Police bomb squads and army clearance teams need a tracked robot that goes to a suspect object in place of a person. It drives through buildings and vehicles, looks around, grips the object with an arm and carries it away, or aims a disruptor at it. The disruptor is the squad's own: a 30 mm round barrel, fired electrically.

The robot travels in an estate car and is lifted out by a small crew. It works outdoors in rain, on kerbs, rubble and ordinary stairs. The operator is out of sight, by radio or cable, and must see the route, the gripper and the line of the barrel. A slip of the hand or a dead battery must not drop the load. Anyone beside the robot must be able to stop it with one push, and no single fault or command may fire the disruptor.

Squads service their robots themselves, so motors and batteries must come out with hand tools. It will be built by a small firm with general workshop machines. This is a premium product: reliability comes before price, but the small number made cannot carry much tooling.

| Need | Target or limit |
|---|---|
| Yearly volume | 40 |
| Width, everything fitted | 500 mm at most |
| Stowed, disruptor off | 1,100 mm long, 650 mm high at most |
| Mass, ready to run | 65 kg at most |
| Load at full forward reach | 8 kg |
| That reach, ahead of the hull | 1,400 mm at least |
| Round objects gripped | up to 100 mm diameter |
| Stairs | up to 35° |
| Speed on the flat | 0.5 m/s at least |
| Supply | 24 V, rechargeable |
| Running time, mixed duty | 2 h |

**Design reasoning**

Two cases set nearly everything: 8 kg held far out in front, and a 35° stair. The first sizes the arm and threatens to tip the robot over. The second sizes the tracks.

**Getting up the stairs**

On a 35° stair the step edges lie about 320 mm apart. To turn in rooms and on landings I place the axles 570 mm apart. That is less than two spacings, so the robot would often hang on one edge and pitch. The boot would take axles 910 mm apart, which cures that, but such a hull turns badly indoors. I put a 351 mm flipper at each corner instead. Laid out, they stretch the base to about 1,260 mm, nearly four spacings. Folded flat, the two pairs would meet between the axles, so both lean inward at 54°, about 420 mm high. Either pair can then swing past the other, with about 15 mm to spare. Raised, they reach over the first riser, which an axle 94 mm high cannot.

Each pair of flippers shares an 18 mm steel shaft, which runs inside the 30 mm hollow sleeves that carry the track wheels. That rules out a motor in line with the axle, so each track has a 160 W gearmotor beside its axle and a 12 to 21 tooth chain. The motor is 160 mm long and the hull 218 mm wide inside, so two cannot face each other across one axle. The right track is driven at the rear and the left at the front. Both hull sides then become the same part.

The slope asks 55 × 9.81 × sin 35° × 0.0785 / 2 = 12 Nm per track, before friction; the drives are rated at 16 Nm. Speed is 3,200 / 25 × 12 / 21 = 73 rpm, or 0.6 m/s.

Lifting one end puts about half the weight on the flipper tips: 270 N × 0.351 m = 95 Nm, or 102 at the 59 kg of my parts list. The worm drive is rated at 100 Nm, and at 130 for short lifts. A fall onto a flipper could far exceed that, so the worm wheel's rim is held between two greased cones by disc springs at 7.7 kN. With a friction of 0.1 it slips at 2 × 0.1 × 7,700 × 0.027 / sin 15° = 160 Nm. An absolute sensor reads the shaft behind the clutch, so a slip loses no angle.

**Reaching out without falling over**

A fixed forearm would need about 845 mm from elbow to wrist to put the load 1,400 mm ahead of the hull. Folded, it would barely fit the boot, and it would reach an object on the floor only about 1,130 mm ahead. I keep the forearm at 745 mm, which alone gives 1,300 mm, and let it telescope by 330 mm. The first 300 mm bring the gripped load 1,600 mm ahead. The last 30 are for objects on the floor: the controller gives them only with the forearm 12° or more below level, where the lever is 1,533 × cos 12° = 1,500 mm, no longer than at level reach. I leave out a turret: the tracks already swing the arm, and a turret would add height, mass and another drive.

At full reach the load alone asks 8 × 9.81 × 1.67 = 131 Nm of the shoulder. The arm's own weight brings that to between 210 and 240 Nm, by estimate. A 6,800 N screw actuator lies in the deck and pushes a 70 mm crank. Its lever is shortest, 44 mm, just where the arm leans furthest forward, and still gives 302 Nm. A worm gear of the elbow's size would not carry 240 Nm with margin. The shoulder turns only 92°, which suits a crank.

The elbow must turn 170°, from folded flat to reaching up, and a simple crank loses its lever before that. It gets a worm gear with the motor inside the upper arm. The load asks 8 × 9.81 × 1.50 = 118 Nm, and about 180 Nm with the arm's weight, against 205 rated. At 205 Nm the 85 mm wheel sees 4,824 N. With the whole force on the tip of one tooth, bending is 6 × 4,824 × 4.03 / (22 × 6.02²) = 146 MPa. I allow 150 in aluminium bronze. To get there the teeth are short, thicker than the worm's thread, and throated, so that they bear across the whole face. The wrist needs about 41 Nm and has 50.

The tubes have plenty in hand. The 60 × 40 × 3 mm upper arm sees about 38 MPa through its pin holes at 240 Nm. The 35 mm inner tube sees about 35 MPa where it leaves the outer one. Even tripled at a hole's edge, both stay under half the roughly 240 at which 6061-T6 yields.

Stability is the hard part. About the front axle, load and arm pull down with roughly 210 to 245 Nm, while the hull holds back 43.5 × 9.81 × 0.285 = 122 Nm. The robot would tip. So the front flippers are laid on the ground first, and the controller allows the long reach only when their sensors say so. They then hold 90 to 120 Nm, perhaps above their driving rating but below the clutch's slip, on a spring-applied brake.

This also sets the flippers' length. About the tips of 250 mm flippers, load and arm would pull with 200 Nm against 226 Nm holding; 351 mm leaves about 180 against 270. That is on level ground, so a tilt sensor on the controller board bars the long reach when the hull stands more than 5° out of level. At 5° nose down, load and arm add 191 × 0.84 × sin 5° = 14 Nm, and the hull loses about 7. The flippers must then hold up to 120 + 14 + 7 = 141 Nm, which leaves little below the clutch's 160.

**Gripper and tool**

A screw pulls a crosshead with 2,200 N, and links close both fingers with about 230 N each at the middle. Each finger has a V-notch with rubber pads 40 mm wide, so a pipe seats itself and a bar cannot easily twist out. The notches close behind a pipe of up to 115 mm. The claw rolls endlessly, so its grip motor is fed through a slip ring. The barrel sits in a split clamp and a guide on top of the forearm, with a camera at the wrist sighting along it.

**Making forty a year**

Forty robots do not pay for castings. Hull sides and belly are laser cut from 5052, which bends and welds well. The belly is one folded 3 mm sheet and the sides are 6 mm, thick enough to thread. Gear housings, axle hub housings and main wheels are milled or turned from 6061; fork legs, flipper arms and fingers are 7075. Worms, clutch cones and flipper shafts are 42CrMo4. Slides, rails and flipper wheels are acetal. Only the belts are moulded, in rubber round a bought endless aramid band, which carries the pull. Motors, actuator, bearings, seals, chains, lead screw, slip ring and cameras are bought.

**Power and wiring**

Two sealed 12 V, 10 Ah lead-acid batteries give 24 V. They are heavy, but the mass limit allows them and they sit low. The red button cuts a separate rail that alone feeds the contactor's coil and the track, flipper, elbow and wrist brakes. The disruptor's outlet needs a key, an arming relay worked by its own line from the operator, and a firing relay.

The arm's cable starts at a 30-pin plug on the deck, loops behind the elbow, and rolls in a tray beside the telescope. The claw's wires pass through the hollow wrist wheel, so they twist there instead of being dragged round it.

**Assembly and service**

The hull is welded first and bored afterwards. Hubs and gearboxes are built on the bench. The gearboxes go in, the flipper shafts pass through, and the hub spigots centre the boxes before their screws are tightened. Then come wheels, belts and flippers, the electronics, the deck with the finished arm, and the lid. Two latches free the lid. A flipper motor comes off on its own flange, with the gearbox left in the hull. The batteries slide out once one bar is off.

**Check against the brief**

- Volume: not shown; every process suits 40 a year, but the machine hours must be worked out.
- Width: met, 447 mm over the hub caps, of 500 allowed.
- Stowed size: met, about 1,000 mm over the cable loops and 545 mm high, within 1,100 and 650; a brake on the claw's roll would add perhaps 30 mm to the length.
- Mass: met, under 65 kg; 55 kg nominal, though my parts list adds up nearer 59.
- 8 kg at full reach: shoulder, elbow and wrist have the torque, 302, 205 and 50 Nm against about 240, 180 and 41. Stability is to be tested: about the flipper tips I estimate 180 Nm tipping against 270 Nm holding on level ground.
- Reach: met, 1,600 mm at elbow height and √(1,533² − 800²) + 98 = 1,406 mm for an object on the floor, where a stroke of 300 mm would give only about 1,370. The screw ends 25 mm behind the wrist motor, whose plug and wires take about 20. On the floor one degree less lean at the shoulder costs 12 mm, so that figure's tolerance must be worked out.
- Round objects: met, 115 mm against 100.
- Stairs: torque isn't shown. With 8 kg aboard, 67 kg ask 14.8 of the rated 16 Nm before friction. The wiring plans for 10.5 A per motor there, above its rated 7.8 and its 10 A breaker, so friction, motor heat and breaker must be worked out; grip on edges, kerbs and rubble is to be tested.
- Speed: met, 0.6 m/s against 0.5.
- Supply: met, 24 V, charged in place.
- Two hours: missed with these batteries if half the time is driving. The batteries allow a mean of 5 A at best, and lead-acid gives less at that rate. Steady driving at 15.6 A would drain them in under 40 minutes. Driving half the time takes 16 Ah, and cameras, radio, lamps, brakes and arm perhaps 5 more, so about 25 Ah of lithium iron phosphate, with its own charger, must replace them, which also ends the hydrogen that lead-acid can give off when charged in a closed hull. Its room in the hull and its way out past the electronics box must still be worked out, and the model still has the lead-acid pair. Until then, these are charged with the lid off.
- Rain and the firing interlock: provided for in the layout, to be tested.
- The stop: open, as the folded upper arm lies only 42 mm above the button; it must move clear, or a second one be added.
- Load held without power: missed for the claw's roll, which has no brake, so that a load gripped off its middle could turn the claw. It needs a spring-applied brake in a longer housing; the way for the brake's wires, through the clips and the hollow wrist wheel, must be worked out, and the model doesn't have it yet. The rest is to be tested. The lifting joints have spring-applied brakes, but telescope and grip rely on their screws. The telescope has no room for a brake, so its screw has a pitch of 2 mm, which climbs only 2 / (π × 11) = 0.06, well below greased bronze's friction of about 0.1; a pitch of 3 mm would climb 0.09.
- Slip of the hand: nothing in the model yet keeps a stray command from opening the claw; the controller must ask for a second one.
- Views: to be tested; there are five cameras, at mast, wrist, claw and both hull ends.
- Radio and cable: the model has both; their range is to be tested.
- Lifting out: the two handles hang all 59 kg on the lid's pins and latches, whose strength must be worked out.
- Service: met for the present batteries, track and flipper motors, though the rear track motor lies under the electronics box, and the front one comes out only with the deck and arm lifted off; to be tested for elbow and wrist motors, whose gearboxes must be stripped first, and for those of telescope, roll and grip, whose screws lie behind their spindles.
- Disruptor recoil: to be tested, as I have no figure for it; the squads must be asked for one.
- Cost: not costed.

Three more weak spots remain. The elbow motor has nothing to spare at 205 Nm. At the elbow's short 240 Nm peak its teeth see 146 × 240 / 205 = 171 MPa, which passes my 150 MPa allowance, though the bronze yields only at about 320. A broken tooth drops the load, so the controller allows that peak for one second at most, to start the worm from rest. That doesn't settle it: a wheel face of 26 mm instead of 22 would bring 145 MPa, but its room must be worked out. And the clutch's slip torque follows its grease, so each one is set on the bench. Below 120 Nm the loaded robot would tip on level ground, and below 141 Nm at 5° nose down, so the setting must be shown to stay above 141 Nm through cold, wet and wear.

design.py (build123d, millimetres) builds the pieces and their assembly, and ends with product, the parts list, where each made piece names the folder of its shop programs. Its other words: bodies: what moves as one, the first standing still; joins: how the copies of a body hold; joints: a tree, each at 0 in the pose drawn; stops: copies that meet at the end of a range; loops: pins that close a linkage; couples: gears, screws, belts and cables; rolls: how it runs on the floor; order: each copy with the way it comes from, and how far; show: about six seconds of the product at work; along: threaded on before the wire is fixed; yearly: how many are made in a year; spec: the ratings, loads, sizes and flows of such a product; drives: what moves each axis; tools: tool points with their payload; harnesses: wires and cables with their ends, holds and runs, cut to length; tolerances: datums, sizes and fits that matter, by piece. Part 1 of 5:

FILE: design.py
"""Tracked bomb disposal robot: skid-steered hull with four flippers, telescopic arm with claw, and camera mast.

x is to the robot's right, y forward, z up. Plates of the running gear and the arm lie in their own XY, with Z across the robot.
"""
from contextlib import contextmanager
from math import acos, asin, atan2, cos, degrees, dist, hypot, pi, radians, sin, sqrt, tan

from build123d import *


# Hull
HULL_X, HULL_Y = 115, 375  # half width, half length
FLOOR_Z, RIM_Z, CHIN = 48, 200, 30
SIDE_T, BELLY_T, DECK_T = 6, 3, 6
WALL_X, INSIDE_Z, DECK_Z, DECK_X = HULL_X - SIDE_T, FLOOR_Z + BELLY_T, RIM_Z + DECK_T, 118
DECK_SCREW_X, DECK_SCREW_YS = HULL_X - SIDE_T / 2, [k * y for k in (-1, 1) for y in (65, 132, 200, 268, 335)]
HATCH_X, HATCH_YS, HAND_HOLE = 98, (-358, -72), (56, 96, -50, 90)
LID_T, LID_Z, LID_FRONT, GASKET_T, GASKET_SQUEEZE = 2.5, 232, 111.7, 4, 1.3
HANDLE_STRIP_T, MAST_BACKING_T = 3, 5
LID_PIN_Z, LID_PIN_D, LID_PEGS, LID_PEG_D = 216, 5, [(-45, -364), (45, -364)], 6
HANDLE_X, HANDLE_Y, HANDLE_SPAN, HANDLE_H, HANDLE_D, HANDLE_R = 94, -29, 120, 44, 8, 16
ANTENNA_X, ANTENNA_Y = 65, -175
RADIO_Y, RADIO_SCREWS = -135, [(x, y) for x in (-30, 30) for y in (-22, 22)]
SOCKET_AT = (-20, -315)
LATCH_X, LATCH_SCREW_ZS, KEEPER_Z, KEEPER_SCREW_X = 92, (150, 160), 214, 7
PANEL_Z, PANEL_T, PANEL_CAMERA, PANEL_LAMP = 150, 10, 17, -18
PANEL_SCREWS = [(x, y) for x in (-24.5, 24.5) for y in (-32, 0, 32)]
FITTING_AT, FITTING_SCREWS = (-80, 120), [(x, y) for x in (-11.5, 11.5) for y in (-11.5, 11.5)]
BATTERY, BATTERY_AT, BATTERY_POST_X = (151, 65, 111), (9, -84), 83
TRAY_T, PAD_T, BATTERY_BAR, BATTERY_STOP_T = 2, 3, (94, 15), 4
BOX_AT, BOX_Z, BOX_HALF, BOX_H = (21, -272), 138, (80, 88), 18
BOX_POSTS, MOUNT_H = [(x, y) for x in (-58, 42) for y in (-52, 22)], 15
BOARD_HALF, BOARD_T, BOARD_LIFT = (75, 83), 1.6, 10
BOARD_HOLES = [(x, y) for x in (-68, 0, 68) for y in (-76, 0, 76)]

# Running gear
AXLE_Y, AXLE_Z = 285, 94
WHEEL_R, WHEEL_X, WHEEL_WEB_X, WHEEL_TEETH = 76, (124, 180), 170, 13
BELT_T, BELT_X, BELT_W, CLEAT_H, CLEATS = 5, 152, 60, 13, 22
LUGS, LUG_R, LUG_H, RIB_W, RIB_H = 43, 5, 3.5, 10, 6  # at the cords their pitch is 37.98, and the wheel's 37.94
CORD_AT, CORD_T, CORD_EDGE, LUG_PLAY = 2.5, 1, 2, 1
FLIPPER_L, FLIPPER_R, TIP_R, FLIPPER_X, FLIPPER_BELT_W = 351, 80, 32, 200, 30
FLIPPER_CLEAT_H, FLIPPER_CLEATS, FLIPPER_RIB = 7, 14, (6, 4)
FLIPPER_LUGS, FLIPPER_LUG, FLIPPER_TEETH, TIP_TEETH = 54, (4, 3), 26, 11  # lug: radius, height; pitch 19.93 on belt and wheel
FLIPPER_ANGLE = {"rear": 54, "front": 54}  # folded so that each pair lies outside the other's sweep; the wheel's pockets meet the belt's lugs near odd multiples of 1.385
ARM_X, ARM_T, TENSION_SCREWS = 212, 8, [(275, 0), (291, 0)]
TENSION_TRAVEL, TENSION_GUIDE, FLIPPER_HUB_X, FLIPPER_HUB_D, FLIPPER_SCREW_R = 3, 243, ARM_X - 6, 24, 17.5
SPOKES, SPOKE_SCREW_R = 5, 46
SHAFT_D, SHAFT_SQUARE, SLEEVE_D, SLEEVE_BORE = 18, 14, 30, 20
SQUARE_PRESS, SQUARE_LIMIT = 0.03, 0.02  # the shaft's square lies this much over its hub's, plus or minus the limit
HUB_SPIGOT, HUB_SCREW_R, HUB_SEAT, HUB_BEARING_XS, HUB_SEAL_X = 48, 32, 42, (111, 136), 144
HUB_SEAL, ROLL_SEAL, GRIP_SEAL = (32, 45, 7), (28, 40, 7), (10, 18, 4)  # DIN 3760: shaft, seat, width
CHAIN_PITCH, SPROCKET_TEETH, CHAIN_CENTRES, CHAIN_X = 9.525, (21, 12), 82.2, 100  # ISO 606 06B
MOTOR_PLATE_X, MOTOR_PLATE_T, MOTOR_SPACERS, TRACK_MOTOR_SCREW_R = 77, 6, [(-16, 34), (-16, -34), (39, 0)], 25
RAIL_HALF, SHOE_HALF, RAIL_H, RAIL_W, RAIL_BRACKET_Y, SHOE_Y = 195, 45, 24, 30, 150, 75
BRACKET_LEG, BRACKET_T, BRACKET_L, BRACKET_SCREW, BRACKET_SLOT = 50, 5, 40, 10, 30
SHOE_LIFT = 42  # takes up 8 of the belt's length

# Worm gearboxes: X along the worm, Y from the wheel to the worm, Z along the wheel
GEARBOX_HALF, COVER_T, BACKLASH, LEAD_IN, RIM_PLAY = 22, 3, 0.25, 0.5, 0.5
FLANK_ANGLE, ADDENDUM, DEDENDUM = 25, 0.8, 1  # stub teeth; heights in modules
TOOTH_SHARE = 0.6  # of the pitch: the bronze tooth is thicker than the steel thread
LARGE = dict(journal=15, bore=32, width=9, cap_screw=14, motor=32, shaft=8, shaft_l=22, pin=3, pin_at=11.5, pilot=14, screw=3, screw_r=11, wall=5, recess=4)
FLIPPER_SET = LARGE | dict(module=2.5, teeth=28, centres=48, rim=77, face=22, thread=17, hub=40, seat=52, inside=12, mouth=HUB_SPIGOT, collar=24, motor_at=-47, end=42, cap=19,
                           recess=9, shaft_l=27, pin_at=16.5, thrust="7002", output="6808", cover_screws=[(-32, -32), (32, -32), (36.5, 25), (-36.5, 25)])
ELBOW_SET = LARGE | dict(module=2.5, teeth=34, centres=54.5, rim=91, face=22, thread=20, hub=40, seat=68, inside=11.5, sunk=1.5, mouth=52, collar=28, motor_at=-49, end=49, cap=20,
                         bore=35, width=11.75, cap_screw=15.5, recess=4.25, thrust="30202", output="16008", cover_screws=[(35.5, -35.5), (35.5, 35.5), (-35.5, 35.5)])
SMALL = dict(module=2, teeth=27, centres=36, rim=58, face=16, thread=13, hub=30, seat=42, inside=12, mouth=38.5, journal=10, bore=22, width=6, collar=19, motor_at=-32, end=40,
             cap=16, cap_screw=11.5, motor=22, shaft=6, shaft_l=17, pin=2, pin_at=9, pilot=10, screw=2, screw_r=7.5, wall=4, recess=3, thrust="71900", output="6806",
             cover_screws=[(-26, 52), (16, 53), (33, -14), (-8, -68), (-99, -28), (-86, -1), (-38, -1)])
# The flippers' slip clutch: 7.7 kN from a pair of disc springs on two greased cones, set to slip at 160 Nm
CONE_D, CONE_HALF, CONE_ANGLE, CONE_GAP, CONE_END, CONE_PINS = 56, 9, 15, 3, -23, [(0, -20.5), (0, 20.5)]
CLUTCH_D, CLUTCH_PITCH, CLUTCH_THREAD, CLUTCH_END, CLUTCH_SCREW_AT = 30, 1.5, (-38, -22), -46, -42
DISC_SPRING, CLUTCH_NUT_H = (60, 30.5, 2.5, 3.1), 7  # DIN 2093: outside, bore, thickness, height as set; it is 4.3 high when free
SENSOR_POSTS, SENSOR_POST_L, SENSOR_D, SENSOR_T = [(0, -35), (0, 35)], 25, 42, 9

# Shoulder and upper arm
SHOULDER, FORK_HEAD = (308, 262), (320, 400)  # y, z
UPPER_ANGLE, UPPER_L, UPPER_TUBE = 126, 478, (60, 40, 3, 5)  # width, depth, wall, corner
SHOULDER_RANGE = (-38, 54)
LEG_T, CHEEK_X, CHEEK_T, PIVOT_D = 12, 44, 10, 20
CRANK, CRANK_ANGLE, ANCHOR, EYE_D = 70, -100, (-5, 203), 13
CRANK_PIN_D, CRANK_EYE_R, EYE_HALF = 20, 15.5, 10
ACTUATOR_CLOSED, ACTUATOR_STROKE = 260, 102
ANCHOR_SCREWS, ANCHOR_SPRING_PINS = [(x, y) for x in (-20, 20) for y in (-54, -32)], [(-8, -43), (8, -43)]
COWL_T, COWL_Z, COWL_YS, COWL_SCREW_YS = 2, 272, (112, 260), (135, 240)
NOSE = [(373, 226), (326, 283)]  # the cheeks' front slope
NOSE_SCREWS, NOSE_L = (18, 36), 45
CHEEK_SCREW_YS, CHEEK_DOWEL_Y = (130, 205, 280, 350), 168
STOP_AT, SWITCH_AT, ARM_SOCKET_AT = (26, 156), (132, 248), (-72, 300)
KEY_SWITCH_AT = (205, 248)
CROSS_R, CROSS_RISE, DRUM_R = 16, 26, 33
FORK_SCREWS, FORK_DOWELS = [(u, v) for u in (-13, 13) for v in (-10, 10)], [(0, -10), (0, 10)]
ELBOW_DOWELS, WRIST_DOWELS = [(0, -14), (0, 14)], [(-10.5, 0), (10.5, 0)]
PLUG_L, PLUG_SCREWS = 50, (-61, -87)

# Forearm: X from the elbow toward the wrist, Y up
FOREARM_ANGLE, FOREARM_OFFSET, WRIST_L, STROKE = -22, 30, 745, 330
ELBOW_RANGE, WRIST_RANGE = (-32, 138), (0, 280)
OUTER_TUBE, OUTER_ENDS = (45, 45, 2.5, 4), (58, 665)
INNER_TUBE, INNER_ENDS = (35, 35, 2, 3), (192, 707)
FOREARM_CHEEK_T, FOREARM_SCREWS = 5, [(s, FOREARM_OFFSET + t) for s in (76, 106, 136) for t in (-13, 13)]
THRUST_AT, THRUST_L, NUT_AT, NUT_L, SLIDE_PAD = 153, 35, 207, 25, (24, 20, 2.2)
SHIM_T = 0.2  # under each slide pad; picked in equal pairs from shim stock of 0.05 to 0.5, so that each pair of tubes slides with 0.1 to 0.2 of play
COLLAR_ENDS, COLLAR_HALF, FRONT_PAD_AT, PAD_PEG_D = (638, 671), 26, 652, 12
TOOL_AXIS, TOOL_BORE, TOOL_CLAMP_L, TOOL_CLAMPS_AT, TOOL_PLATE_T = 104, 30, 60, (440, 520), 4
SADDLE_ENDS, SADDLE_TOP = (415, 560), 78
TOOL_TUBE_SCREWS = [(s, FOREARM_OFFSET + t) for s in (480, 575) for t in (-14.5, 14.5)]
TOOL_SADDLE_SCREWS = [(480, 65), (550, 65)]
OUTLET_AT, OUTLET_BOX, OUTLET_SCREWS = 262, (70, 42, 24), [(-29, -14.5), (29, 14.5)]
WRIST_OUTLINE = [(-32, 58), (-32, 6, 5.5), (-92, 6, 3), (-109, -31, 3), (3, -79, 8), (30, -58, 6), (30, -28, 8), (40, -17, 5), (40, 58, 3)]
WRIST_CAMERA_AT, WRIST_CAMERA_ANGLE, WRIST_BORE = (30, -43), 0, 9  # the camera sights along the barrel
CAMERA_D, CAMERA_L = 19, 32

# Claw: Z along the roll axis from the wrist, X across the jaws
CLAW_X, ROLL_HALF, ROLL_REAR, ROLL_MOTOR_AT, ROLL_FRONT, ROLL_NOSE_L = 62, 22, -68, 40, 115, 37
SLIP_RING_AT, GRIP_TUBE_AT, GRIP_PIN_AT, GRIP_MOTOR_AT, PALM_L = 120, 144, 160, 270, 28
PALM_HALF, PALM_PLATE_T, PALM_SCREWS = (26, 14), 4, [(q, w) for q in (-19, 19) for w in (276, 290)]
FINGER_PIVOT, FINGER_L, FINGER_T, FINGER_CRANK, FINGER_SWING = (30, 354), 166, 12, 22, 46
FINGER_PAD, JAW_T, NOTCH_AT, NOTCH_HALF, NOTCH_ANGLE = (34, 40, 3), 3, 104, 34, 25
CLAW_CAMERA, CAMERA_ARM_AT, CAMERA_ARM_T, CAMERA_ARM_FOOT, CAMERA_ARM_SCREW = (17, -64), 84, 12, 6, 12
CROSSHEAD_PIN, GRIP_STROKE = (15, 315), 17

# Mast and camera head
MAST_AT, MAST_D, MAST_TUBE_ZS = (121, -356, 262), 28, (20, 150)  # heights from the hinge
HEEL_HALF, FOOT_T, FOOT_SCREW_YS, MAST_STOP_R, MAST_FOLD = 14.5, 12, (-354, -334), 10.5, 88
NECK_D, HEAD_Z, HEAD, HEAD_PANEL = 38, 181, (50, 56, 60), (-18, 18, 6, 53)
TILT_AT, MAST_CAMERA_X, MAST_LENS, CRADLE_HALF, WINDOW_T = (7, 36), -6, 18, 7, 2
PAN_RANGE, TILT_RANGE, PAN_STOP_R, PAN_FLANGE, STOP_PIN_D = 170, 45, 14.5, 6, 3
HEAD_SCREWS = [(x, y) for x in (-22.5, 22.5) for y in (-20, 20)]

# Cable ways
CABLE_TRAY_ENDS, CABLE_TRAY_SCREWS = (405, 612), [(15, 420), (15, 510), (15, 600)]
LARGE_CLIP, MIDDLE_CLIP, SMALL_CLIP = 7.5, 5, 3.5
LOOM_Z, ELBOW_LEAD_AT, TELESCOPE_LEAD_AT, WRIST_LEAD_AT, CAMERA_LEAD_AT, HEAD_LEAD_AT = 187, -270, 78, 688, (-42, -30), (14.5, -19.5)

# Fasteners: stainless A2-70, all set with medium thread locker
PITCH = {2: 0.4, 2.5: 0.45, 3: 0.5, 4: 0.7, 5: 0.8, 6: 1, 8: 1.25, 10: 1.5}
CLEAR = {2: 2.4, 2.5: 2.9, 3: 3.4, 4: 4.5, 5: 5.5, 6: 6.6, 8: 9}
CAP_HEAD = {2: (3.8, 1.5), 2.5: (4.5, 2), 3: (5.5, 2.5), 4: (7, 3), 5: (8.5, 4), 6: (10, 5)}  # ISO 4762: head, key
BUTTON_HEAD = {3: (5.7, 2), 4: (7.6, 2.5), 5: (9.5, 3), 6: (10.5, 4)}  # ISO 7380: head, key
TIGHT, SLIP = 0.02, 0.02  # holes that grip a dowel or a bearing lie this much under size, and those that slide over a dowel this much over
JOURNAL = 0.01  # shafts lie this much over size under a bearing
TUBE_PLAY = 0.12  # a side; each batch of tube is measured, and what goes into it is finished to suit by the cutter's offset
CLINCH = {3: (4.2, 6.3, 1.5), 4: (5.4, 7.9, 2)}  # self-clinching nuts: hole, body, height
SUNK_HEAD = 2.24  # ISO 10642: head over thread

PX, NX, PY, NY, PZ, NZ = (1, 0, 0), (-1, 0, 0), (0, 1, 0), (0, -1, 0), (0, 0, 1), (0, 0, -1)
CUT = Mode.SUBTRACT


# Places and patterns

def polar(r, angle, about=(0, 0)):
    return about[0] + r * cos(radians(angle)), about[1] + r * sin(radians(angle))


def circle_of(r, count, start=0):
    return [polar(r, start + 360 * k / count) for k in range(count)]


def square_of(half):
    return [(x, y) for x in (-half, half) for y in (-half, half)]


def level(spots, z, about=(0, 0)):
    return [(about[0] + x, about[1] + y, z) for x, y in spots]


def heading(a, b):
    return degrees(atan2(b[1] - a[1], b[0] - a[0]))


def facing(point, out):
    return Plane(origin=point, z_dir=out).location


def side(y, z, angle=0, x=0):
    """A frame in the robot's side view: X at that angle from forward, Z to the right."""
    return Plane(origin=(x, y, z), x_dir=(0, *polar(1, angle)), z_dir=PX).location


def point(frame, x=0, y=0, z=0):
    return [round(v, 4) for v in (frame * Pos(x, y, z)).position]


def way(frame, along=PZ):
    return [round(v, 6) for v in (frame * Pos(*along)).position - frame.position]


def worm_axis(size):
    return Plane(origin=(0, size["centres"], 0), x_dir=NY, z_dir=PX).location


def four_sides(half, z):
    return [((half * x, half * y, z), (x, y, 0)) for x, y in ((1, 0), (0, 1), (-1, 0), (0, -1))]


# Sketches

def outline(corners):
    """A polygon through (x, y) or (x, y, corner radius)."""
    spots, stops = [Vector(c[0], c[1]) for c in corners], []
    for k, corner in enumerate(corners):
        here, r = spots[k], corner[2] if len(corner) > 2 else 0
        back, on = (spots[k - 1] - here).normalized(), (spots[(k + 1) % len(spots)] - here).normalized()
        half = radians(back.get_angle(on)) / 2
        stops.append([here + back * r / tan(half), here + (back + on).normalized() * (r / sin(half) - r), here + on * r / tan(half)] if r else [here])
    return closed(stops)


def closed(stops):
    with BuildSketch() as sketch:
        with BuildLine():
            for here, following in zip(stops, stops[1:] + stops[:1]):
                if len(here) == 3:
                    ThreePointArc(*here)
                if (Vector(here[-1]) - Vector(following[0])).length > 1e-5:
                    Line(here[-1], following[0])
        make_face()
    return sketch.sketch


def tangent(a, b):
    """The outward direction of the straight from circle a to circle b, going anticlockwise."""
    return heading(a, b) - degrees(acos((a[2] - b[2]) / dist(a[:2], b[:2])))


def wrap(circles):
    """What a band encloses that runs anticlockwise round circles (x, y, r)."""
    stops = []
    for k, c in enumerate(circles):
        start = tangent(circles[k - 1], c)
        turn = (tangent(c, circles[(k + 1) % len(circles)]) - start) % 360
        stops.append([polar(c[2], start + turn * f, c) for f in (0, 0.5, 1)] if c[2] else [c[:2]])
    return closed(stops)


def rect(x0, x1, y0, y1, r=0):
    return outline([(x0, y0, r), (x1, y0, r), (x1, y1, r), (x0, y1, r)])


def centred(x, y, r=0):
    return rect(-x, x, -y, y, r)


def disc(d, x=0, y=0):
    with BuildSketch() as sketch:
        with Locations((x, y)):
            Circle(d / 2)
    return sketch.sketch


def slot(a, b, width):
    return wrap([(*a, width / 2), (*b, width / 2)])


def folded(path, t, r):
    """The section of a sheet of thickness t that lies left of the path and is bent to the inside radius r."""
    one, other = [], []
    for k, here in enumerate(path):
        before = heading(path[k - 1], here) if k else heading(here, path[1])
        turn = (heading(here, path[k + 1]) - before + 180) % 360 - 180 if k < len(path) - 1 else 0
        one.append((*here, (r + t if turn > 0 else r) * (abs(turn) > 1)))
        other.append((*polar(t / cos(radians(turn / 2)), before + turn / 2 + 90, here), (r if turn > 0 else r + t) * (abs(turn) > 1)))
    return outline(one + other[::-1])


def round_belt(r1, r2, centres, count, start=0):
    """Even places on a belt round wheels at x = 0 and x = centres, from the far side of the first; X points outward."""
    lean = degrees(asin((r1 - r2) / centres))
    first, straight, second = r1 * radians(90 + lean), centres * cos(radians(lean)), r2 * radians(90 - lean)
    half, out = first + straight + second, []
    for k in range(count):
        s = (k + start) * 2 * half / count
        s, hand = (s, 1) if s <= half else (2 * half - s, -1)
        if s < first:
            angle = 180 + degrees(s / r1)
            x, y = polar(r1, angle)
        elif s < first + straight:
            angle = 270 + lean
            x, y = polar(s - first, lean, polar(r1, angle))
        else:
            angle = 360 - degrees((half - s) / r2)
            x, y = polar(r2, angle, (centres, 0))
        out.append(Pos(x, y * hand) * Rot(0, 0, angle * hand))
    return out


# Features

def slab(sketches, z0, z1, mode=Mode.ADD, on=Location()):
    on = on.location if isinstance(on, Plane) else on
    faces = [f for s in (sketches if isinstance(sketches, list) else [sketches]) for f in (on * Pos(0, 0, z0) * s).faces()]
    extrude(faces, amount=z1 - z0, dir=Plane(on).z_dir, mode=mode)


def turned(profile, mode=Mode.ADD, on=Location()):
    """A revolve of (radius, z) about Z of one frame or of several."""
    with BuildPart(mode=Mode.PRIVATE) as round_body:
        revolve((Plane.XZ * outline(profile)).faces(), Axis.Z)
    add([frame * round_body.part for frame in (on if isinstance(on, list) else [on])], mode=mode)


def steps(z0, *stages, ends=(0, 0)):
    """One side of a turned profile from (diameter, z where it ends); ends: the chamfers, negative in a bore."""
    profile = []
    for d, z in stages:
        profile += [(d / 2, profile[-1][1] if profile else z0), (d / 2, z)]
    (r0, _), (r1, z1), (a, b) = profile[0], profile[-1], ends
    return ([(r0 - a, z0), (r0, z0 + abs(a))] if a else profile[:1]) + profile[1:-1] + ([(r1, z1 - abs(b)), (r1 - b, z1)] if b else profile[-1:])


def shaft(z0, *stages, ends=(0, 0), mode=Mode.ADD, on=Location()):
    turned([(0, z0), *steps(z0, *stages, ends=ends), (0, stages[-1][1])], mode, on)


def bore(z0, *stages, ends=(0, 0), on=Location()):
    shaft(z0, *stages, ends=(-ends[0], -ends[1]), mode=CUT, on=on)


def drill(points, out, d, depth):
    bore(-depth, (d, 0), on=[facing(p, out) for p in points])


def ream(points, out, d, depth):
    """A blind hole that ends in the drill's point."""
    turned([(0, 0), (d / 2, 0), (d / 2, -depth), (0, -depth - 0.3 * d)], CUT, [facing(p, out) for p in points])


def tap(points, out, d, depth):
    """A blind thread, with its drilled hole three pitches deeper."""
    core, floor = (d - PITCH[d]) / 2, depth + 3 * PITCH[d]
    turned([(0, 0), (d / 2, 0), (d / 2, -depth), (core, -depth), (core, -floor), (0, -floor - 0.6 * core)], CUT, [facing(p, out) for p in points])


def countersink(points, out, d, depth):
    head, hole = SUNK_HEAD * d / 2, CLEAR[d] / 2
    turned([(0, 0), (head, 0), (hole, hole - head), (hole, -depth), (0, -depth)], CUT, [facing(p, out) for p in points])


def keyseat(d, width, depth, z0, z1, angle=0):
    slab(slot((0, z0 + width / 2), (0, z1 - width / 2), width), d / 2 - depth, d, CUT, Rot(0, 0, angle) * Plane.YZ.location)


def box_tube(section, z0, z1):
    """Its depth lies along X and its width along Y."""
    width, depth, wall, corner = section
    slab(centred(depth / 2, width / 2, corner), z0, z1)
    slab(centred(depth / 2 - wall, width / 2 - wall, corner - wall), z0, z1, CUT)


def hexagon(across):
    return outline(circle_of(across / 2 / cos(pi / 6), 6))


# Hull

def hull_path(inset):
    y, z, chin = HULL_Y - inset, FLOOR_Z + inset, CHIN - inset * (1 - tan(pi / 8))
    return [(-y, RIM_Z), (-y, z + chin), (chin - y, z), (y - chin, z), (y, z + chin), (y, RIM_Z)]


ENDS = {"rear": Rot(0, 0, 0), "front": Rot(0, 0, 180)}  # both ends of the hull, and both sides, are alike
END_WALL = Plane(origin=(0, -HULL_Y, 0), x_dir=PX, z_dir=NY).location
RAIL_DROP = WHEEL_R - LUG_H - RAIL_H  # from the axles to the back of rail and shoe
BRACKETS = [(-RAIL_BRACKET_Y, -1), (RAIL_BRACKET_Y, -1), (SHOE_Y, 1)]
BATTERY_POSTS = [(-BATTERY_POST_X, 0), (BATTERY_POST_X, 0)]


def make_hull_side():
    """The right side as seen from outside: the track drive at the rear, the flipper gearbox at the front."""
    with BuildPart() as hull_side:
        slab(outline([(y, z, 4 * (z < RIM_Z)) for y, z in hull_path(BELLY_T)]), 0, SIDE_T)
        for y in (-AXLE_Y, AXLE_Y):
            drill([(y, AXLE_Z, SIDE_T)], PZ, HUB_SPIGOT, SIDE_T)
            drill(level(circle_of(HUB_SCREW_R, 4, 45), SIDE_T, (y, AXLE_Z)), PZ, 5, SIDE_T)
        drill(level(FLIPPER_SET["cover_screws"], SIDE_T, (AXLE_Y, AXLE_Z)), PZ, CLEAR[5], SIDE_T)
        drill(level(MOTOR_SPACERS, SIDE_T, (CHAIN_CENTRES - AXLE_Y, AXLE_Z)), PZ, 6, SIDE_T)
        drill([(y + k * BRACKET_SCREW, AXLE_Z + up * (RAIL_DROP - BRACKET_SLOT), SIDE_T) for y, up in BRACKETS for k in (-1, 1)], PZ, 6, SIDE_T)
        tap([(y, RIM_Z, SIDE_T / 2) for y in DECK_SCREW_YS], PY, 3, 12)
    return hull_side.part


def make_belly():
    with BuildPart() as belly:
        slab(folded(hull_path(0), BELLY_T, 4), -HULL_X, HULL_X, on=Plane.YZ)
        for name, end in ENDS.items():
            holes = [disc(CAMERA_D + 1, 0, PANEL_Z + PANEL_CAMERA), disc(19.5, *FITTING_AT)]
            holes += [disc(CLINCH[4][0], x, PANEL_Z + z) for x, z in PANEL_SCREWS] + [disc(3, x, z) for x, z, _ in level(FITTING_SCREWS, 0, FITTING_AT)]
            holes += [disc(CLINCH[4][0], x, z) for x in (-LATCH_X, LATCH_X) for z in LATCH_SCREW_ZS if name == "rear"]
            slab(holes, -BELLY_T, 0, CUT, end * END_WALL)
        drill(level(BATTERY_POSTS, INSIDE_Z, BATTERY_AT) + level(BOX_POSTS, INSIDE_Z, BOX_AT), PZ, CLEAR[5], BELLY_T)
        cable_ways("Belly")
    return belly.part


DECK_SCREWS = [(x, y) for x in (-DECK_SCREW_X, DECK_SCREW_X) for y in DECK_SCREW_YS]
CHEEK_SCREWS = [(k * (CHEEK_X + CHEEK_T / 2), y) for k in (-1, 1) for y in CHEEK_SCREW_YS]
DECK_DOWELS = [(k * (CHEEK_X + CHEEK_T / 2), CHEEK_DOWEL_Y) for k in (-1, 1)]  # they and the anchor's spring pins carry the actuator's thrust


def make_deck():
    with BuildPart() as deck:
        right = [(DECK_X, -HULL_Y, 4), (DECK_X, NOSE[0][0], 8), (CHEEK_X, NOSE[0][0], 1), (CHEEK_X, 234, 4), (30, 234, 4), (30, ANCHOR[0] - 16, 4)]
        slab(outline(right + [(-x, y, r) for x, y, r in right[::-1]]), 0, DECK_T)
        slab(rect(-HATCH_X, HATCH_X, *HATCH_YS, 12), 0, DECK_T, CUT)
        slab([rect(k * HAND_HOLE[0], k * HAND_HOLE[1], *HAND_HOLE[2:], 12) for k in (-1, 1)], 0, DECK_T, CUT)
        drill(level(DECK_DOWELS + LID_PEGS, DECK_T), PZ, 6 - TIGHT, DECK_T)
        drill(level(ANCHOR_SPRING_PINS, DECK_T), PZ, 6 + SLIP, DECK_T)
        countersink(level(DECK_SCREWS, DECK_T), PZ, 3, DECK_T)
        drill(level(CHEEK_SCREWS, DECK_T), PZ, CLEAR[5], DECK_T)
        drill(level(ANCHOR_SCREWS, DECK_T), PZ, CLEAR[6], DECK_T)
        drill([(*ARM_SOCKET_AT, DECK_T)], PZ, 20, DECK_T)  # M20x1.5 for the arm's socket
    return deck.part


def pan(half_x, half_y, height, t):
    """A sheet tray with closed corners and corner reliefs."""
    slab(folded([(-half_x, height), (-half_x, 0), (half_x, 0), (half_x, height)], t, t), 3 * t - half_y, half_y - 3 * t, on=Plane.XZ)
    slab(folded([(-half_y, height), (-half_y, 0), (half_y, 0), (half_y, height)], t, t), 3 * t - half_x, half_x - 3 * t, on=Plane.YZ)
    for k in (-1, 1):
        slab([rect(k * half_x, k * (half_x - t), t + 0.3 - half_y, half_y - t - 0.3), rect(t + 0.3 - half_x, half_x - t - 0.3, k * half_y, k * (half_y - t))], 2 * t, height)


LID_Y, LID_HALF, LID_H, LID_NOTCH = (LID_FRONT - HULL_Y) / 2, (LID_FRONT + HULL_Y) / 2, LID_Z - DECK_Z - GASKET_T + GASKET_SQUEEZE, 36
HANDLE_SCREWS = [(x, HANDLE_Y + y) for x in (-HANDLE_X, HANDLE_X) for y in (-HANDLE_SPAN / 2, HANDLE_SPAN / 2)]
FOOT_SCREWS = [(MAST_AT[0] - HEEL_HALF - FOOT_T / 2, y) for y in FOOT_SCREW_YS]
KEEPER_SCREWS = [(x + k * KEEPER_SCREW_X, KEEPER_Z) for x in (-LATCH_X, LATCH_X) for k in (-1, 1)]


def make_lid():
    """Upside down, as it is bent."""
    # The sealant that fills its corner seams is left out
    top = lambda spots: [(-p[0], p[1] - LID_Y, 0) for p in spots]
    with BuildPart() as lid:
        pan(DECK_X, LID_HALF, LID_H, LID_T)
        slab(rect(-LID_NOTCH, LID_NOTCH, LID_HALF - 10, LID_HALF + 10, 3), 0, LID_H, CUT)  # the actuator passes here
        drill(top(HANDLE_SCREWS), NZ, CLEAR[5], LID_T)
        drill(top(FOOT_SCREWS), NZ, CLEAR[6], LID_T)
        drill(top([(-ANTENNA_X, ANTENNA_Y), (ANTENNA_X, ANTENNA_Y), SOCKET_AT]), NZ, 12.5, LID_T)
        drill(top(level(RADIO_SCREWS, 0, (0, RADIO_Y))), NZ, CLEAR[3], LID_T)
        drill([(x, -LID_HALF, LID_Z - z) for x, z in KEEPER_SCREWS], NY, CLINCH[3][0], LID_T)
        drill([(k * (CHEEK_X + CHEEK_T / 2), LID_HALF, LID_Z - LID_PIN_Z) for k in (-1, 1)], PY, LID_PIN_D + 0.3, LID_T)
    return lid.part


def make_lid_gasket():
    with BuildPart() as gasket:
        right = [(DECK_X, -HULL_Y, 4), (DECK_X, LID_FRONT, 4), (LID_NOTCH, LID_FRONT), (LID_NOTCH, LID_FRONT - 14), (101, LID_FRONT - 14, 6), (101, 14 - HULL_Y, 6)]
        left = [(-c[0], *c[1:]) for c in right[::-1]]
        slab(outline(right + left), 0, GASKET_T)
        drill([(x, y, GASKET_T) for x, y in DECK_SCREWS if y < LID_FRONT], PZ, 6.5, GASKET_T)
        slab([slot((x, y), (x, y + 10), LID_PEG_D + 1) for x, y in LID_PEGS], 0, GASKET_T, CUT)
    return gasket.part


def make_handle():
    with BuildPart() as handle:
        with BuildLine(Plane.YZ):
            FilletPolyline((-HANDLE_SPAN / 2, 0), (-HANDLE_SPAN / 2, HANDLE_H), (HANDLE_SPAN / 2, HANDLE_H), (HANDLE_SPAN / 2, 0), radius=HANDLE_R)
        with BuildSketch(Plane(origin=(0, -HANDLE_SPAN / 2, 0))):
            Circle(HANDLE_D / 2)
        sweep()
        tap([(0, k * HANDLE_SPAN / 2, 0) for k in (-1, 1)], NZ, 5, 10)
    return handle.part


def make_handle_strip():  # spreads a handle's load under the lid
    with BuildPart() as strip:
        slab(centred(15, HANDLE_SPAN / 2 + 15, 6), 0, HANDLE_STRIP_T)
        drill([(0, k * HANDLE_SPAN / 2, HANDLE_STRIP_T) for k in (-1, 1)], PZ, CLEAR[5], HANDLE_STRIP_T)
    return strip.part


def make_mast_backing():  # spreads a knock on the mast under the lid; its long arm drops in front of the deck's pegs, and keeps the lid on its pins
    left, stop = LID_PEGS[0][0] - 12, LID_PEGS[0][1] + LID_PEG_D / 2 + 0.4
    with BuildPart() as backing:
        slab(outline([(55, 6 - HULL_Y, 3), (DECK_X - 5.5, 6 - HULL_Y, 4), (DECK_X - 5.5, -312, 4), (55, -312, 4), (55, stop + 20, 8), (left, stop + 20, 4), (left, stop, 4), (55, stop, 3)]), 0, MAST_BACKING_T)
        drill(level(FOOT_SCREWS, MAST_BACKING_T), PZ, CLEAR[6], MAST_BACKING_T)
    return backing.part


def make_lid_pin():  # its point finds the lid's hole from 1.9 aside
    r = LID_PIN_D / 2
    with BuildPart() as pin:
        turned([(0, -10), (r - 0.4, -10), (r, -9.6), (r, 5), (0.75, 10), (0, 10)])
    return pin.part


def make_camera_panel():
    with BuildPart() as panel:
        slab(centred(31, 39, 4), 0, PANEL_T)
        drill(level(PANEL_SCREWS, PANEL_T), PZ, CLEAR[4], PANEL_T)
        drill([(0, PANEL_CAMERA, PANEL_T)], PZ, CAMERA_D + 0.1, PANEL_T)
        slab(rect(-19, 19, PANEL_LAMP - 12, PANEL_LAMP + 12, 3.5), PANEL_T - 5, PANEL_T, CUT)
        drill([(0, PANEL_LAMP, PANEL_T)], PZ, 16, PANEL_T)
    return panel.part


def make_battery_tray():
    half = BATTERY[1] + TRAY_T + 0.5
    with BuildPart() as tray:
        slab(folded([(-half, 18), (-half, 0), (half, 0), (half, 18)], TRAY_T, TRAY_T), -92, 92, on=Plane.YZ)
        drill(level(BATTERY_POSTS, TRAY_T), PZ, CLEAR[5], TRAY_T)
    return tray.part


def make_battery_pad():
    with BuildPart() as pad:
        slab(centred(74, 62, 5), 0, PAD_T)
    return pad.part


BATTERY_POST_L, BOX_POST_L = BATTERY[2] + PAD_T - 0.5, BOX_Z - MOUNT_H - INSIDE_Z


def post(length, upper):
    shaft(0, (12, length), ends=(0.5, 0.5))
    tap([(0, 0, 0)], NZ, 5, 11)
    tap([(0, 0, length)], PZ, upper, 11)


def make_battery_post():
    with BuildPart() as battery_post:
        post(BATTERY_POST_L, 5)
    return battery_post.part


def make_box_post():
    with BuildPart() as box_post:
        post(BOX_POST_L, 4)
    return box_post.part


def make_battery_bar():
    with BuildPart() as bar:
        slab(centred(*BATTERY_BAR, 6), 0, 3)
        drill(level(BATTERY_POSTS, 3), PZ, CLEAR[5], 3)
    return bar.part


def make_battery_stop():  # under each end of the bar, so that it comes away when the batteries are to slide out between the posts
    with BuildPart() as stop:
        slab(centred(*BATTERY_BAR, 6) & rect(BATTERY[0] / 2, BATTERY[0], -20, 20), -BATTERY_STOP_T, 0)
        slab(slot((0, 0), BATTERY_POSTS[1], 12.5), -BATTERY_STOP_T, 0, CUT)
    return stop.part


def make_electronics_box():
    with BuildPart() as box:
        pan(*BOX_HALF, BOX_H, TRAY_T)
        drill(level(BOX_POSTS, TRAY_T), PZ, CLEAR[4], TRAY_T)
        drill(level(BOARD_HOLES, TRAY_T), PZ, 4.2, TRAY_T)
    return box.part


def make_controller_board():
    with BuildPart() as board:
        slab(centred(*BOARD_HALF), 0, BOARD_T)
        drill(level(BOARD_HOLES, BOARD_T), PZ, 3.2, BOARD_T)
    return board.part


# Running gear: on the axles, z is the distance from the robot's middle

def make_hub_housing():  # its spigot passes the hull's side, and centres the flipper gearbox too
    (inner, outer), start, end = HUB_BEARING_XS, WALL_X - 2.5, HUB_SEAL_X + HUB_SEAL[2]
    with BuildPart() as housing:
        shaft(start, (HUB_SPIGOT - 0.05, HULL_X), (76, HULL_X + 5), (52, end), ends=(0.5, 0.5))
        bore(start, (HUB_SEAT - TIGHT, inner + 7), (39, outer), (HUB_SEAT, HUB_SEAL_X), (HUB_SEAL[1], end), ends=(0.5, 0.5))  # 6806 seats, tight inboard and H7 outboard; seal seat
        drill(level(circle_of(HUB_SCREW_R, 4, 45), HULL_X + 5), PZ, CLEAR[5], 5)
    return housing.part


SLEEVE_END, WHEEL_CLIP_X, SPROCKET_X = FLIPPER_HUB_X - 1.2, 200, HUB_BEARING_XS[0] - 20
WHEEL_KEY, SPROCKET_KEY = (172, 197), (92, 110)
KEY_W, KEY_H, KEYSEAT, KEYWAY_W, KEYWAY_R = 8, 5, 3.1, 8.05, 17.1  # DIN 6885-3 on a shaft of 30; the hub's keyway is 8 D10


def sleeve(clip):
    """Circlip grooves to DIN 471, keyseats to DIN 6885-3."""
    seat, slide = SLEEVE_D + JOURNAL, SLEEVE_D - 0.03
    shaft(clip - 3.5, (seat, clip - 1.6), (28.6, clip), (seat, HUB_BEARING_XS[1] + 7), (HUB_SEAL[0], WHEEL_WEB_X - 5), (34, WHEEL_WEB_X), (slide, WHEEL_CLIP_X), (28.6, WHEEL_CLIP_X + 1.6),
          (slide, SLEEVE_END), ends=(0.5, 0.5))
    bore(clip - 3.5, (SLEEVE_BORE, SLEEVE_END), ends=(0.5, 0.5))
    keyseat(SLEEVE_D, KEY_W, KEYSEAT, *WHEEL_KEY)


def make_drive_sleeve():
    with BuildPart() as drive_sleeve:
        sleeve(SPROCKET_X)
        keyseat(SLEEVE_D, KEY_W, KEYSEAT, *SPROCKET_KEY)
    return drive_sleeve.part


def make_idler_sleeve():
    with BuildPart() as idler_sleeve:
        sleeve(HUB_BEARING_XS[0])
    return idler_sleeve.part


def pockets(r, teeth, lug, start, z0, z1):  # for a belt's lugs
    slab([disc(2 * (lug[0] + LUG_PLAY), *at) for at in circle_of(r + lug[0] - lug[1], teeth, start)], z0, z1, CUT)


def make_main_wheel():
    inner, outer = WHEEL_X
    groove = RIB_W / 2 + 1
    with BuildPart() as wheel:
        shaft(inner, (2 * WHEEL_R, BELT_X - groove), (2 * (WHEEL_R - RIB_H - 1), BELT_X + groove), (2 * WHEEL_R, outer), (43.95, WHEEL_CLIP_X), ends=(1, 1))
        bore(inner, (138, BELT_X - groove - 3), (132, WHEEL_WEB_X), (SLEEVE_D, WHEEL_CLIP_X), ends=(1, 0.3))
        pockets(WHEEL_R, WHEEL_TEETH, (LUG_R, LUG_H), 180, inner, outer)
        slab(rect(0, KEYWAY_R, -KEYWAY_W / 2, KEYWAY_W / 2), WHEEL_WEB_X, WHEEL_CLIP_X, CUT)
        drill(level(circle_of(SPOKE_SCREW_R, SPOKES), outer), PZ, 5, 10)
        drill(level(circle_of(SPOKE_SCREW_R, SPOKES, 180), outer), PZ, 35, 10)
    return wheel.part


MAIN_LOOP, FLIPPER_LOOP = (WHEEL_R, WHEEL_R, 2 * AXLE_Y, BELT_W), (FLIPPER_R, TIP_R, FLIPPER_L, FLIPPER_BELT_W)


def carcass(r1, r2, centres, width, mode=Mode.ADD):
    outside, inside = (wrap([(0, 0, r1 + at), (centres, 0, r2 + at)]) for at in (CORD_AT + CORD_T / 2, CORD_AT - CORD_T / 2))
    slab(outside - inside, -width / 2, width / 2 - CORD_EDGE, mode)  # it stands in the mould on its inboard edge


def belt(r1, r2, centres, width, rib, cleat, cleats, lug, lugs):
    """Its lugs are evenly pitched along the cords, which keep their length as the belt bends."""
    band = lambda more: wrap([(0, 0, r1 + more), (centres, 0, r2 + more)])
    along = lambda count, start: [at * Pos(-CORD_AT, 0) for at in round_belt(r1 + CORD_AT, r2 + CORD_AT, centres, count, start)]
    (height, root, tip), (lug_r, lug_h) = cleat, lug
    slab(band(BELT_T), -width / 2, width / 2)
    tooth = outline([(BELT_T - 1, -root / 2), (BELT_T + height, -tip / 2, 1), (BELT_T + height, tip / 2, 1), (BELT_T - 1, root / 2)])
    slab([at * tooth for at in along(cleats, 0.5 * (r1 != r2))], -width / 2, width / 2)
    slab(band(0), rib[0] / 2, width / 2, CUT)
    slab(band(0), -width / 2, -rib[0] / 2, CUT)
    slab(band(-rib[1]), -width / 2, width / 2, CUT)
    cog = disc(2 * lug_r, lug_r - lug_h) & rect(-lug_r, lug_r - lug_h, -2 * lug_r, 2 * lug_r)
    slab([at * cog for at in along(lugs, 0)], -width / 2, width / 2)
    carcass(r1, r2, centres, width, CUT)


def make_main_belt():
    with BuildPart() as main_belt:
        belt(*MAIN_LOOP, (RIB_W, RIB_H), (CLEAT_H, 16, 9), CLEATS, (LUG_R, LUG_H), LUGS)
    return main_belt.part


def make_flipper_belt():
    with BuildPart() as flipper_belt:
        belt(*FLIPPER_LOOP, FLIPPER_RIB, (FLIPPER_CLEAT_H, 10, 6), FLIPPER_CLEATS, FLIPPER_LUG, FLIPPER_LUGS)
    return flipper_belt.part


def make_carcass(loop):
    with BuildPart() as cords:
        carcass(*loop)
    return cords.part


def grooved_rim(r):
    groove = FLIPPER_RIB[0] / 2 + 0.5
    return (2 * r, FLIPPER_X - groove), (2 * (r - FLIPPER_RIB[1] - 0.5), FLIPPER_X + groove), (2 * r, FLIPPER_X + 11)


SPOKE_X, FIRST_POCKET = 203, 180 / FLIPPER_TEETH / SPOKES  # the floor of the flipper wheel's dish; from a spoke to the nearest pocket


def make_flipper_wheel():
    with BuildPart() as wheel:
        shaft(WHEEL_X[1], (140, FLIPPER_X - 11), *grooved_rim(FLIPPER_R), ends=(1, 1))
        bore(WHEEL_X[1], (44, SPOKE_X), (140, FLIPPER_X + 11), ends=(1, 1))
        pockets(FLIPPER_R, FLIPPER_TEETH, FLIPPER_LUG, FIRST_POCKET, WHEEL_X[1], ARM_X)
        window = outline([(22, 0, 9), (*polar(67, -28), 6), (65, 0, 40), (*polar(67, 28), 6)])
        slab([Rot(0, 0, 180 + 360 * k / SPOKES) * window for k in range(SPOKES)], WHEEL_X[1], SPOKE_X, CUT)
        drill(level(circle_of(SPOKE_SCREW_R, SPOKES), SPOKE_X), PZ, CLEAR[5], 30)
    return wheel.part


def make_tip_wheel():
    with BuildPart() as wheel:
        shaft(FLIPPER_X - 11, *grooved_rim(TIP_R), (24, ARM_X - 0.2), ends=(1, 0))
        bore(FLIPPER_X - 11, (12, ARM_X - 0.2), ends=(0.5, 0.5))
        pockets(TIP_R, TIP_TEETH, FLIPPER_LUG, 0, WHEEL_X[1], ARM_X)
    return wheel.part


def make_tip_axle():
    with BuildPart() as axle:
        shaft(FLIPPER_X - 14.5, (19, FLIPPER_X - 11.2), (11.9, ARM_X), ends=(0.5, 0.5))
        tap([(0, 0, ARM_X)], PZ, 6, 14)
    return axle.part

def make_flipper_arm():
    with BuildPart() as arm:
        slab(wrap([(0, 0, 23), (299, -10, 6), (299, 10, 6)]), 0, ARM_T)
        slots = [(TENSION_GUIDE, 6.3)] + [(x, CLEAR[6]) for x, _ in TENSION_SCREWS]
        slab([slot((x - TENSION_TRAVEL, 0), (x + TENSION_TRAVEL, 0), width) for x, width in slots], 0, ARM_T, CUT)
        drill([(0, 0, ARM_T)], PZ, FLIPPER_HUB_D, ARM_T)
        countersink(level(circle_of(FLIPPER_SCREW_R, 6), ARM_T), PZ, 4, ARM_T)
    return arm.part


HUB_SQUARE, HUB_PILOT = SHAFT_SQUARE - 2 * TIGHT, SHAFT_SQUARE - 0.5  # tight, so that reversing loads don't hammer it loose; its threads take a puller
FLIPPER_HUB = steps(FLIPPER_HUB_X, (44, ARM_X), (FLIPPER_HUB_D - 0.05, ARM_X + ARM_T), ends=(0.5, 0.5)) + [(HUB_PILOT / 2, ARM_X + ARM_T), (HUB_PILOT / 2, FLIPPER_HUB_X)]


def make_flipper_hub():  # steel, as the square would crush the arm
    with BuildPart() as hub:
        turned([(0, FLIPPER_HUB_X), *FLIPPER_HUB[:-2], (0, ARM_X + ARM_T)])
        slab(centred(HUB_SQUARE / 2, HUB_SQUARE / 2), FLIPPER_HUB_X, ARM_X + ARM_T, CUT)
        drill(level(circle_of(FLIPPER_SCREW_R, 6), ARM_X), PZ, 4, ARM_X - FLIPPER_HUB_X)
    return hub.part


def make_tip_carrier():
    with BuildPart() as carrier:
        slab(wrap([(TENSION_GUIDE - 5, -7, 3), (FLIPPER_L, 0, 15), (TENSION_GUIDE - 5, 7, 3)]), -ARM_T, ARM_T)
        slab(rect(0, 308, -20, 20), 0, ARM_T, CUT)
        slab(rect(FLIPPER_L - TIP_R - 2, 381, -20, 20), -ARM_T, 0, CUT)
        drill(level(TENSION_SCREWS, 0), PZ, 6, ARM_T)
        drill([(TENSION_GUIDE, 0, 0)], PZ, 6 - TIGHT, ARM_T)
        drill([(FLIPPER_L, 0, ARM_T)], PZ, CLEAR[6], ARM_T)
    return carrier.part


SHAFT_HALF, SHAFT_FLAT, GEARBOX_X = ARM_X + ARM_T - 0.3, (HUB_SQUARE + SQUARE_PRESS) / 2, GEARBOX_HALF - WALL_X
GEAR_KEY, GEAR_KEY_X, GEAR_KEYSEAT, GEAR_KEYWAY_R = (6, 6, 40), GEARBOX_X - 18, 3.5, 11.8  # two keys to DIN 6885


def make_flipper_shaft():
    with BuildPart() as flipper_shaft:
        shaft(-SHAFT_HALF, (SHAFT_D, SHAFT_HALF))
        rim = centred(10, 10) - centred(SHAFT_FLAT, SHAFT_FLAT)
        slab(rim, FLIPPER_HUB_X, SHAFT_HALF, CUT)
        slab(rim, -SHAFT_HALF, -FLIPPER_HUB_X, CUT)
        ends = flipper_shaft.edges().filter_by(GeomType.LINE).group_by(Axis.Z)
        chamfer(ends[0] + ends[-1], LEAD_IN)  # leads the flats into the hubs
        for angle in (0, 180):
            keyseat(SHAFT_D, GEAR_KEY[0], GEAR_KEYSEAT, GEAR_KEY_X, GEAR_KEY_X + GEAR_KEY[2], angle)
        tap([(0, 0, SHAFT_HALF)], PZ, 5, 14)
        tap([(0, 0, -SHAFT_HALF)], NZ, 5, 14)
    return flipper_shaft.part


def make_hub_cap():
    with BuildPart() as cap:
        shaft(0, (21, 3.5), ends=(0, 0.5))
        countersink([(0, 0, 3.5)], PZ, 5, 3.5)
    return cap.part


def make_motor_plate():
    with BuildPart() as plate:
        slab(wrap([(-18, 33, 8.5), (-26, 0, 8), (-18, -33, 8.5), (-10, -33, 8.5), (20, -20, 8), (42, 0, 8), (20, 20, 8), (-10, 33, 8.5)]), 0, MOTOR_PLATE_T)
        slab([disc(32.2)] + [slot((x - 2, y), (x + 2, y), CLEAR[6]) for x, y in MOTOR_SPACERS], 0, MOTOR_PLATE_T, CUT)  # the slots tension the chain
        drill(level(circle_of(TRACK_MOTOR_SCREW_R, 4, 45), MOTOR_PLATE_T), PZ, CLEAR[5], MOTOR_PLATE_T)
    return plate.part


SPACER_L = WALL_X - MOTOR_PLATE_X - MOTOR_PLATE_T


def make_motor_spacer():
    with BuildPart() as spacer:
        shaft(0, (12, SPACER_L), ends=(0.3, 0.3))
        bore(0, (CLEAR[6], SPACER_L))
    return spacer.part


def skid(half, brackets):
    """Its back lies on z = 0, and the belt's lugs run on its top."""
    slab(outline([(-half, 0), (half, 0), (half, RAIL_H, 14), (-half, RAIL_H, 14)]), -RAIL_W / 2, RAIL_W / 2, on=Plane.XZ)
    slab(centred(half, RIB_W / 2 + 2), RAIL_H - 4, RAIL_H, CUT)
    tap([(x + k * BRACKET_SCREW, 0, 0) for x in brackets for k in (-1, 1)], NZ, 5, 13)


def make_track_rail():
    with BuildPart() as rail:
        skid(RAIL_HALF, (-RAIL_BRACKET_Y, RAIL_BRACKET_Y))
    return rail.part


def make_tension_shoe():
    with BuildPart() as shoe:
        skid(SHOE_HALF, (0,))
    return shoe.part


RAIL_BRACKET_H, SHOE_BRACKET_H = 40, 80


def angle_bracket(height):
    slab(outline([(0, 0), (BRACKET_LEG, 0), (BRACKET_LEG, BRACKET_T), (BRACKET_T, BRACKET_T), (BRACKET_T, height), (0, height)]), -BRACKET_L / 2, BRACKET_L / 2)
    drill([(BELT_X - HULL_X, 0, k * BRACKET_SCREW) for k in (-1, 1)], NY, CLEAR[5], BRACKET_T)


def make_rail_bracket():
    with BuildPart() as bracket:
        angle_bracket(RAIL_BRACKET_H)
        drill([(0, BRACKET_SLOT, k * BRACKET_SCREW) for k in (-1, 1)], NX, CLEAR[6], BRACKET_T)
    return bracket.part


def make_shoe_bracket():
    with BuildPart() as bracket:
        angle_bracket(SHOE_BRACKET_H)
        slab([slot((BRACKET_SLOT - 3, k * BRACKET_SCREW), (BRACKET_SLOT + SHOE_LIFT, k * BRACKET_SCREW), CLEAR[6]) for k in (-1, 1)], 0, BRACKET_T, CUT, Plane.YZ)
    return bracket.part


# Worm gearboxes
# Their grease, the sealant under their covers and the shims that set the thrust bearings are left out

def motor_seat(size, face, end, on=Location()):
    """Along Z: the wall that takes the gearmotor at face, room for its screws, and the bearings' bore out to end."""
    wall = face + size["wall"]
    bore(face, (size["pilot"], wall), (size["bore"] - 3, wall + size["recess"]), (size["bore"], end), ends=(0, LEAD_IN), on=on)
    drill([point(on, *p) for p in level(circle_of(size["screw_r"], 4, 45), face)], way(on, NZ), CLEAR[size["screw"]], size["wall"])


def gear_room(size):
    return size["rim"] + 2 * RIM_PLAY


BEARING_FACE = GEARBOX_HALF - COVER_T  # the outer face of a wheel's bearing, and the cover's joint


def seat_end(size):
    """The elbow's wider bearings are sunk into wall and cover."""
    return BEARING_FACE + size.get("sunk", 0)


def gear_case(size, shape, cover):
    slab(shape, -GEARBOX_HALF, GEARBOX_HALF)
    slab(cover, -2 * GEARBOX_HALF, -BEARING_FACE, CUT)
    bore(-GEARBOX_HALF, (gear_room(size), size["inside"]))
    bore(size["inside"], (size["seat"] - TIGHT, seat_end(size)), (size["mouth"], GEARBOX_HALF), ends=(LEAD_IN, 0))
    tap(level(size["cover_screws"], -BEARING_FACE), NZ, 3, 8)
    tap([point(worm_axis(size), *p) for p in level(square_of(size["cap_screw"]), size["end"])], PX, 4, 9)


def gear_cover(size, shape, play=0.05):
    slab(shape, 0, COVER_T)
    slab(disc(gear_room(size) - play), COVER_T, COVER_T + 5)
    slab(disc(size["seat"] + 10), COVER_T + 5, GEARBOX_HALF - size["inside"])
    bore(GEARBOX_HALF - seat_end(size), (size["seat"], GEARBOX_HALF - size["inside"]), ends=(0, LEAD_IN))
    countersink(level(size["cover_screws"], 0), NZ, 3, COVER_T)


CASE_HALF, CASE_TOP, COVER_EDGE = FLIPPER_SET["end"], FLIPPER_SET["centres"] + 20, 44


def make_flipper_housing():
    axis = worm_axis(FLIPPER_SET)
    with BuildPart() as housing:
        gear_case(FLIPPER_SET, outline([(-CASE_HALF, -CASE_HALF, 20), (CASE_HALF, -CASE_HALF, 20), (CASE_HALF, CASE_TOP, 1), (-CASE_HALF, CASE_TOP)]), rect(-CASE_HALF, CASE_HALF, -CASE_HALF, COVER_EDGE))
        bore(-CASE_HALF, (FLIPPER_SET["bore"], CASE_HALF), ends=(LEAD_IN, LEAD_IN), on=axis)
        tap([point(axis, *p) for p in level(square_of(FLIPPER_SET["cap_screw"]), -CASE_HALF)], NX, 4, 9)
        tap(level(FLIPPER_SET["cover_screws"], GEARBOX_HALF), PZ, 5, 12)
    return housing.part


def make_gear_cover():
    with BuildPart() as cover:
        gear_cover(FLIPPER_SET, outline([(-CASE_HALF, -CASE_HALF, 20), (CASE_HALF, -CASE_HALF, 20), (CASE_HALF, COVER_EDGE - 0.3, 2), (-CASE_HALF, COVER_EDGE - 0.3, 2)]))
        bore(0, (FLIPPER_SET["mouth"], COVER_T))
        drill(level(SENSOR_POSTS, 0), NZ, 3, 10)
    return cover.part


def make_motor_flange():
    """The flipper motor comes off with it, while the gearbox stays in the hull. Its spigot bears on the outer ring."""
    size = FLIPPER_SET
    with BuildPart() as flange:
        slab(centred(size["cap"], size["cap"], 5), 0, size["wall"])
        slab(disc(size["bore"] - 0.05), size["wall"], size["wall"] + size["recess"])
        bore(0, (size["pilot"], size["wall"]), (size["bore"] - 4, size["wall"] + size["recess"]))
        drill(level(circle_of(size["screw_r"], 4, 45), 0), NZ, CLEAR[size["screw"]], size["wall"])
        drill(level(square_of(size["cap_screw"]), 0), NZ, CLEAR[4], size["wall"])
    return flange.part


PLUG_HALF = (UPPER_TUBE[1] / 2 - UPPER_TUBE[2] - TUBE_PLAY, UPPER_TUBE[0] / 2 - UPPER_TUBE[2] - TUBE_PLAY)
ELBOW_HALF, TUBE_Y = ELBOW_SET["end"], ELBOW_SET["centres"]
TUBE_YS = (TUBE_Y - UPPER_TUBE[1] / 2, TUBE_Y + UPPER_TUBE[1] / 2)
ELBOW_NOSE = [(-ELBOW_HALF, -ELBOW_HALF, 48), (ELBOW_HALF, -ELBOW_HALF, 35)]


def make_elbow_housing():
    axis, room = worm_axis(ELBOW_SET), ELBOW_HALF + 0.3
    with BuildPart() as housing:
        slab(outline([(-ELBOW_HALF, TUBE_YS[0]), (-22, TUBE_YS[0], 6), (-22, TUBE_YS[1], 6), (-ELBOW_HALF, TUBE_YS[1])]), -UPPER_TUBE[0] / 2, UPPER_TUBE[0] / 2)  # as wide as the tube, it backs the prongs' whole root
        gear_case(ELBOW_SET, outline([*ELBOW_NOSE, (ELBOW_HALF, TUBE_YS[1], 1), (-ELBOW_HALF, TUBE_YS[1])]), centred(room, room, 35.3) + rect(-60, 60, -60, TUBE_YS[0]))
        motor_seat(ELBOW_SET, -ELBOW_HALF, ELBOW_HALF, axis)
        slab(centred(*PLUG_HALF, 2.5) - centred(20, 17), -ELBOW_HALF - PLUG_L, -ELBOW_HALF, on=axis)  # two prongs go into the tube, one each side of the motor
        for k in (-1, 1):
            drill([(x, TUBE_Y, k * PLUG_HALF[1]) for x in PLUG_SCREWS], (0, 0, k), 6, 10)
    return housing.part


def make_elbow_cover():
    with BuildPart() as cover:
        gear_cover(ELBOW_SET, outline([*ELBOW_NOSE, (ELBOW_HALF, ELBOW_HALF, 35), (-ELBOW_HALF, ELBOW_HALF, 35)]), play=0.1)
        bore(0, (ELBOW_SET["mouth"], COVER_T))
    return cover.part


CAP_T = 5


def bearing_cap(size):
    """Its spigot bears on the outer ring."""
    spigot = size["end"] - size["collar"] - size["width"]
    slab(centred(size["cap"], size["cap"], 5), 0, CAP_T)
    slab(disc(size["bore"] - 0.05), -spigot, 0)
    drill([(0, 0, -spigot)], NZ, size["bore"] - 5, min(spigot, 3))
    drill(level(square_of(size["cap_screw"]), CAP_T), PZ, CLEAR[4], CAP_T)


def make_worm_cap():
    with BuildPart() as cap:
        bearing_cap(FLIPPER_SET)
    return cap.part


def make_elbow_cap():
    with BuildPart() as cap:
        bearing_cap(ELBOW_SET)
    return cap.part


def make_wrist_cap():
    with BuildPart() as cap:
        bearing_cap(SMALL)
    return cap.part


def socket_depth(size):
    return size["shaft_l"] - size["wall"] - size["recess"] + 2
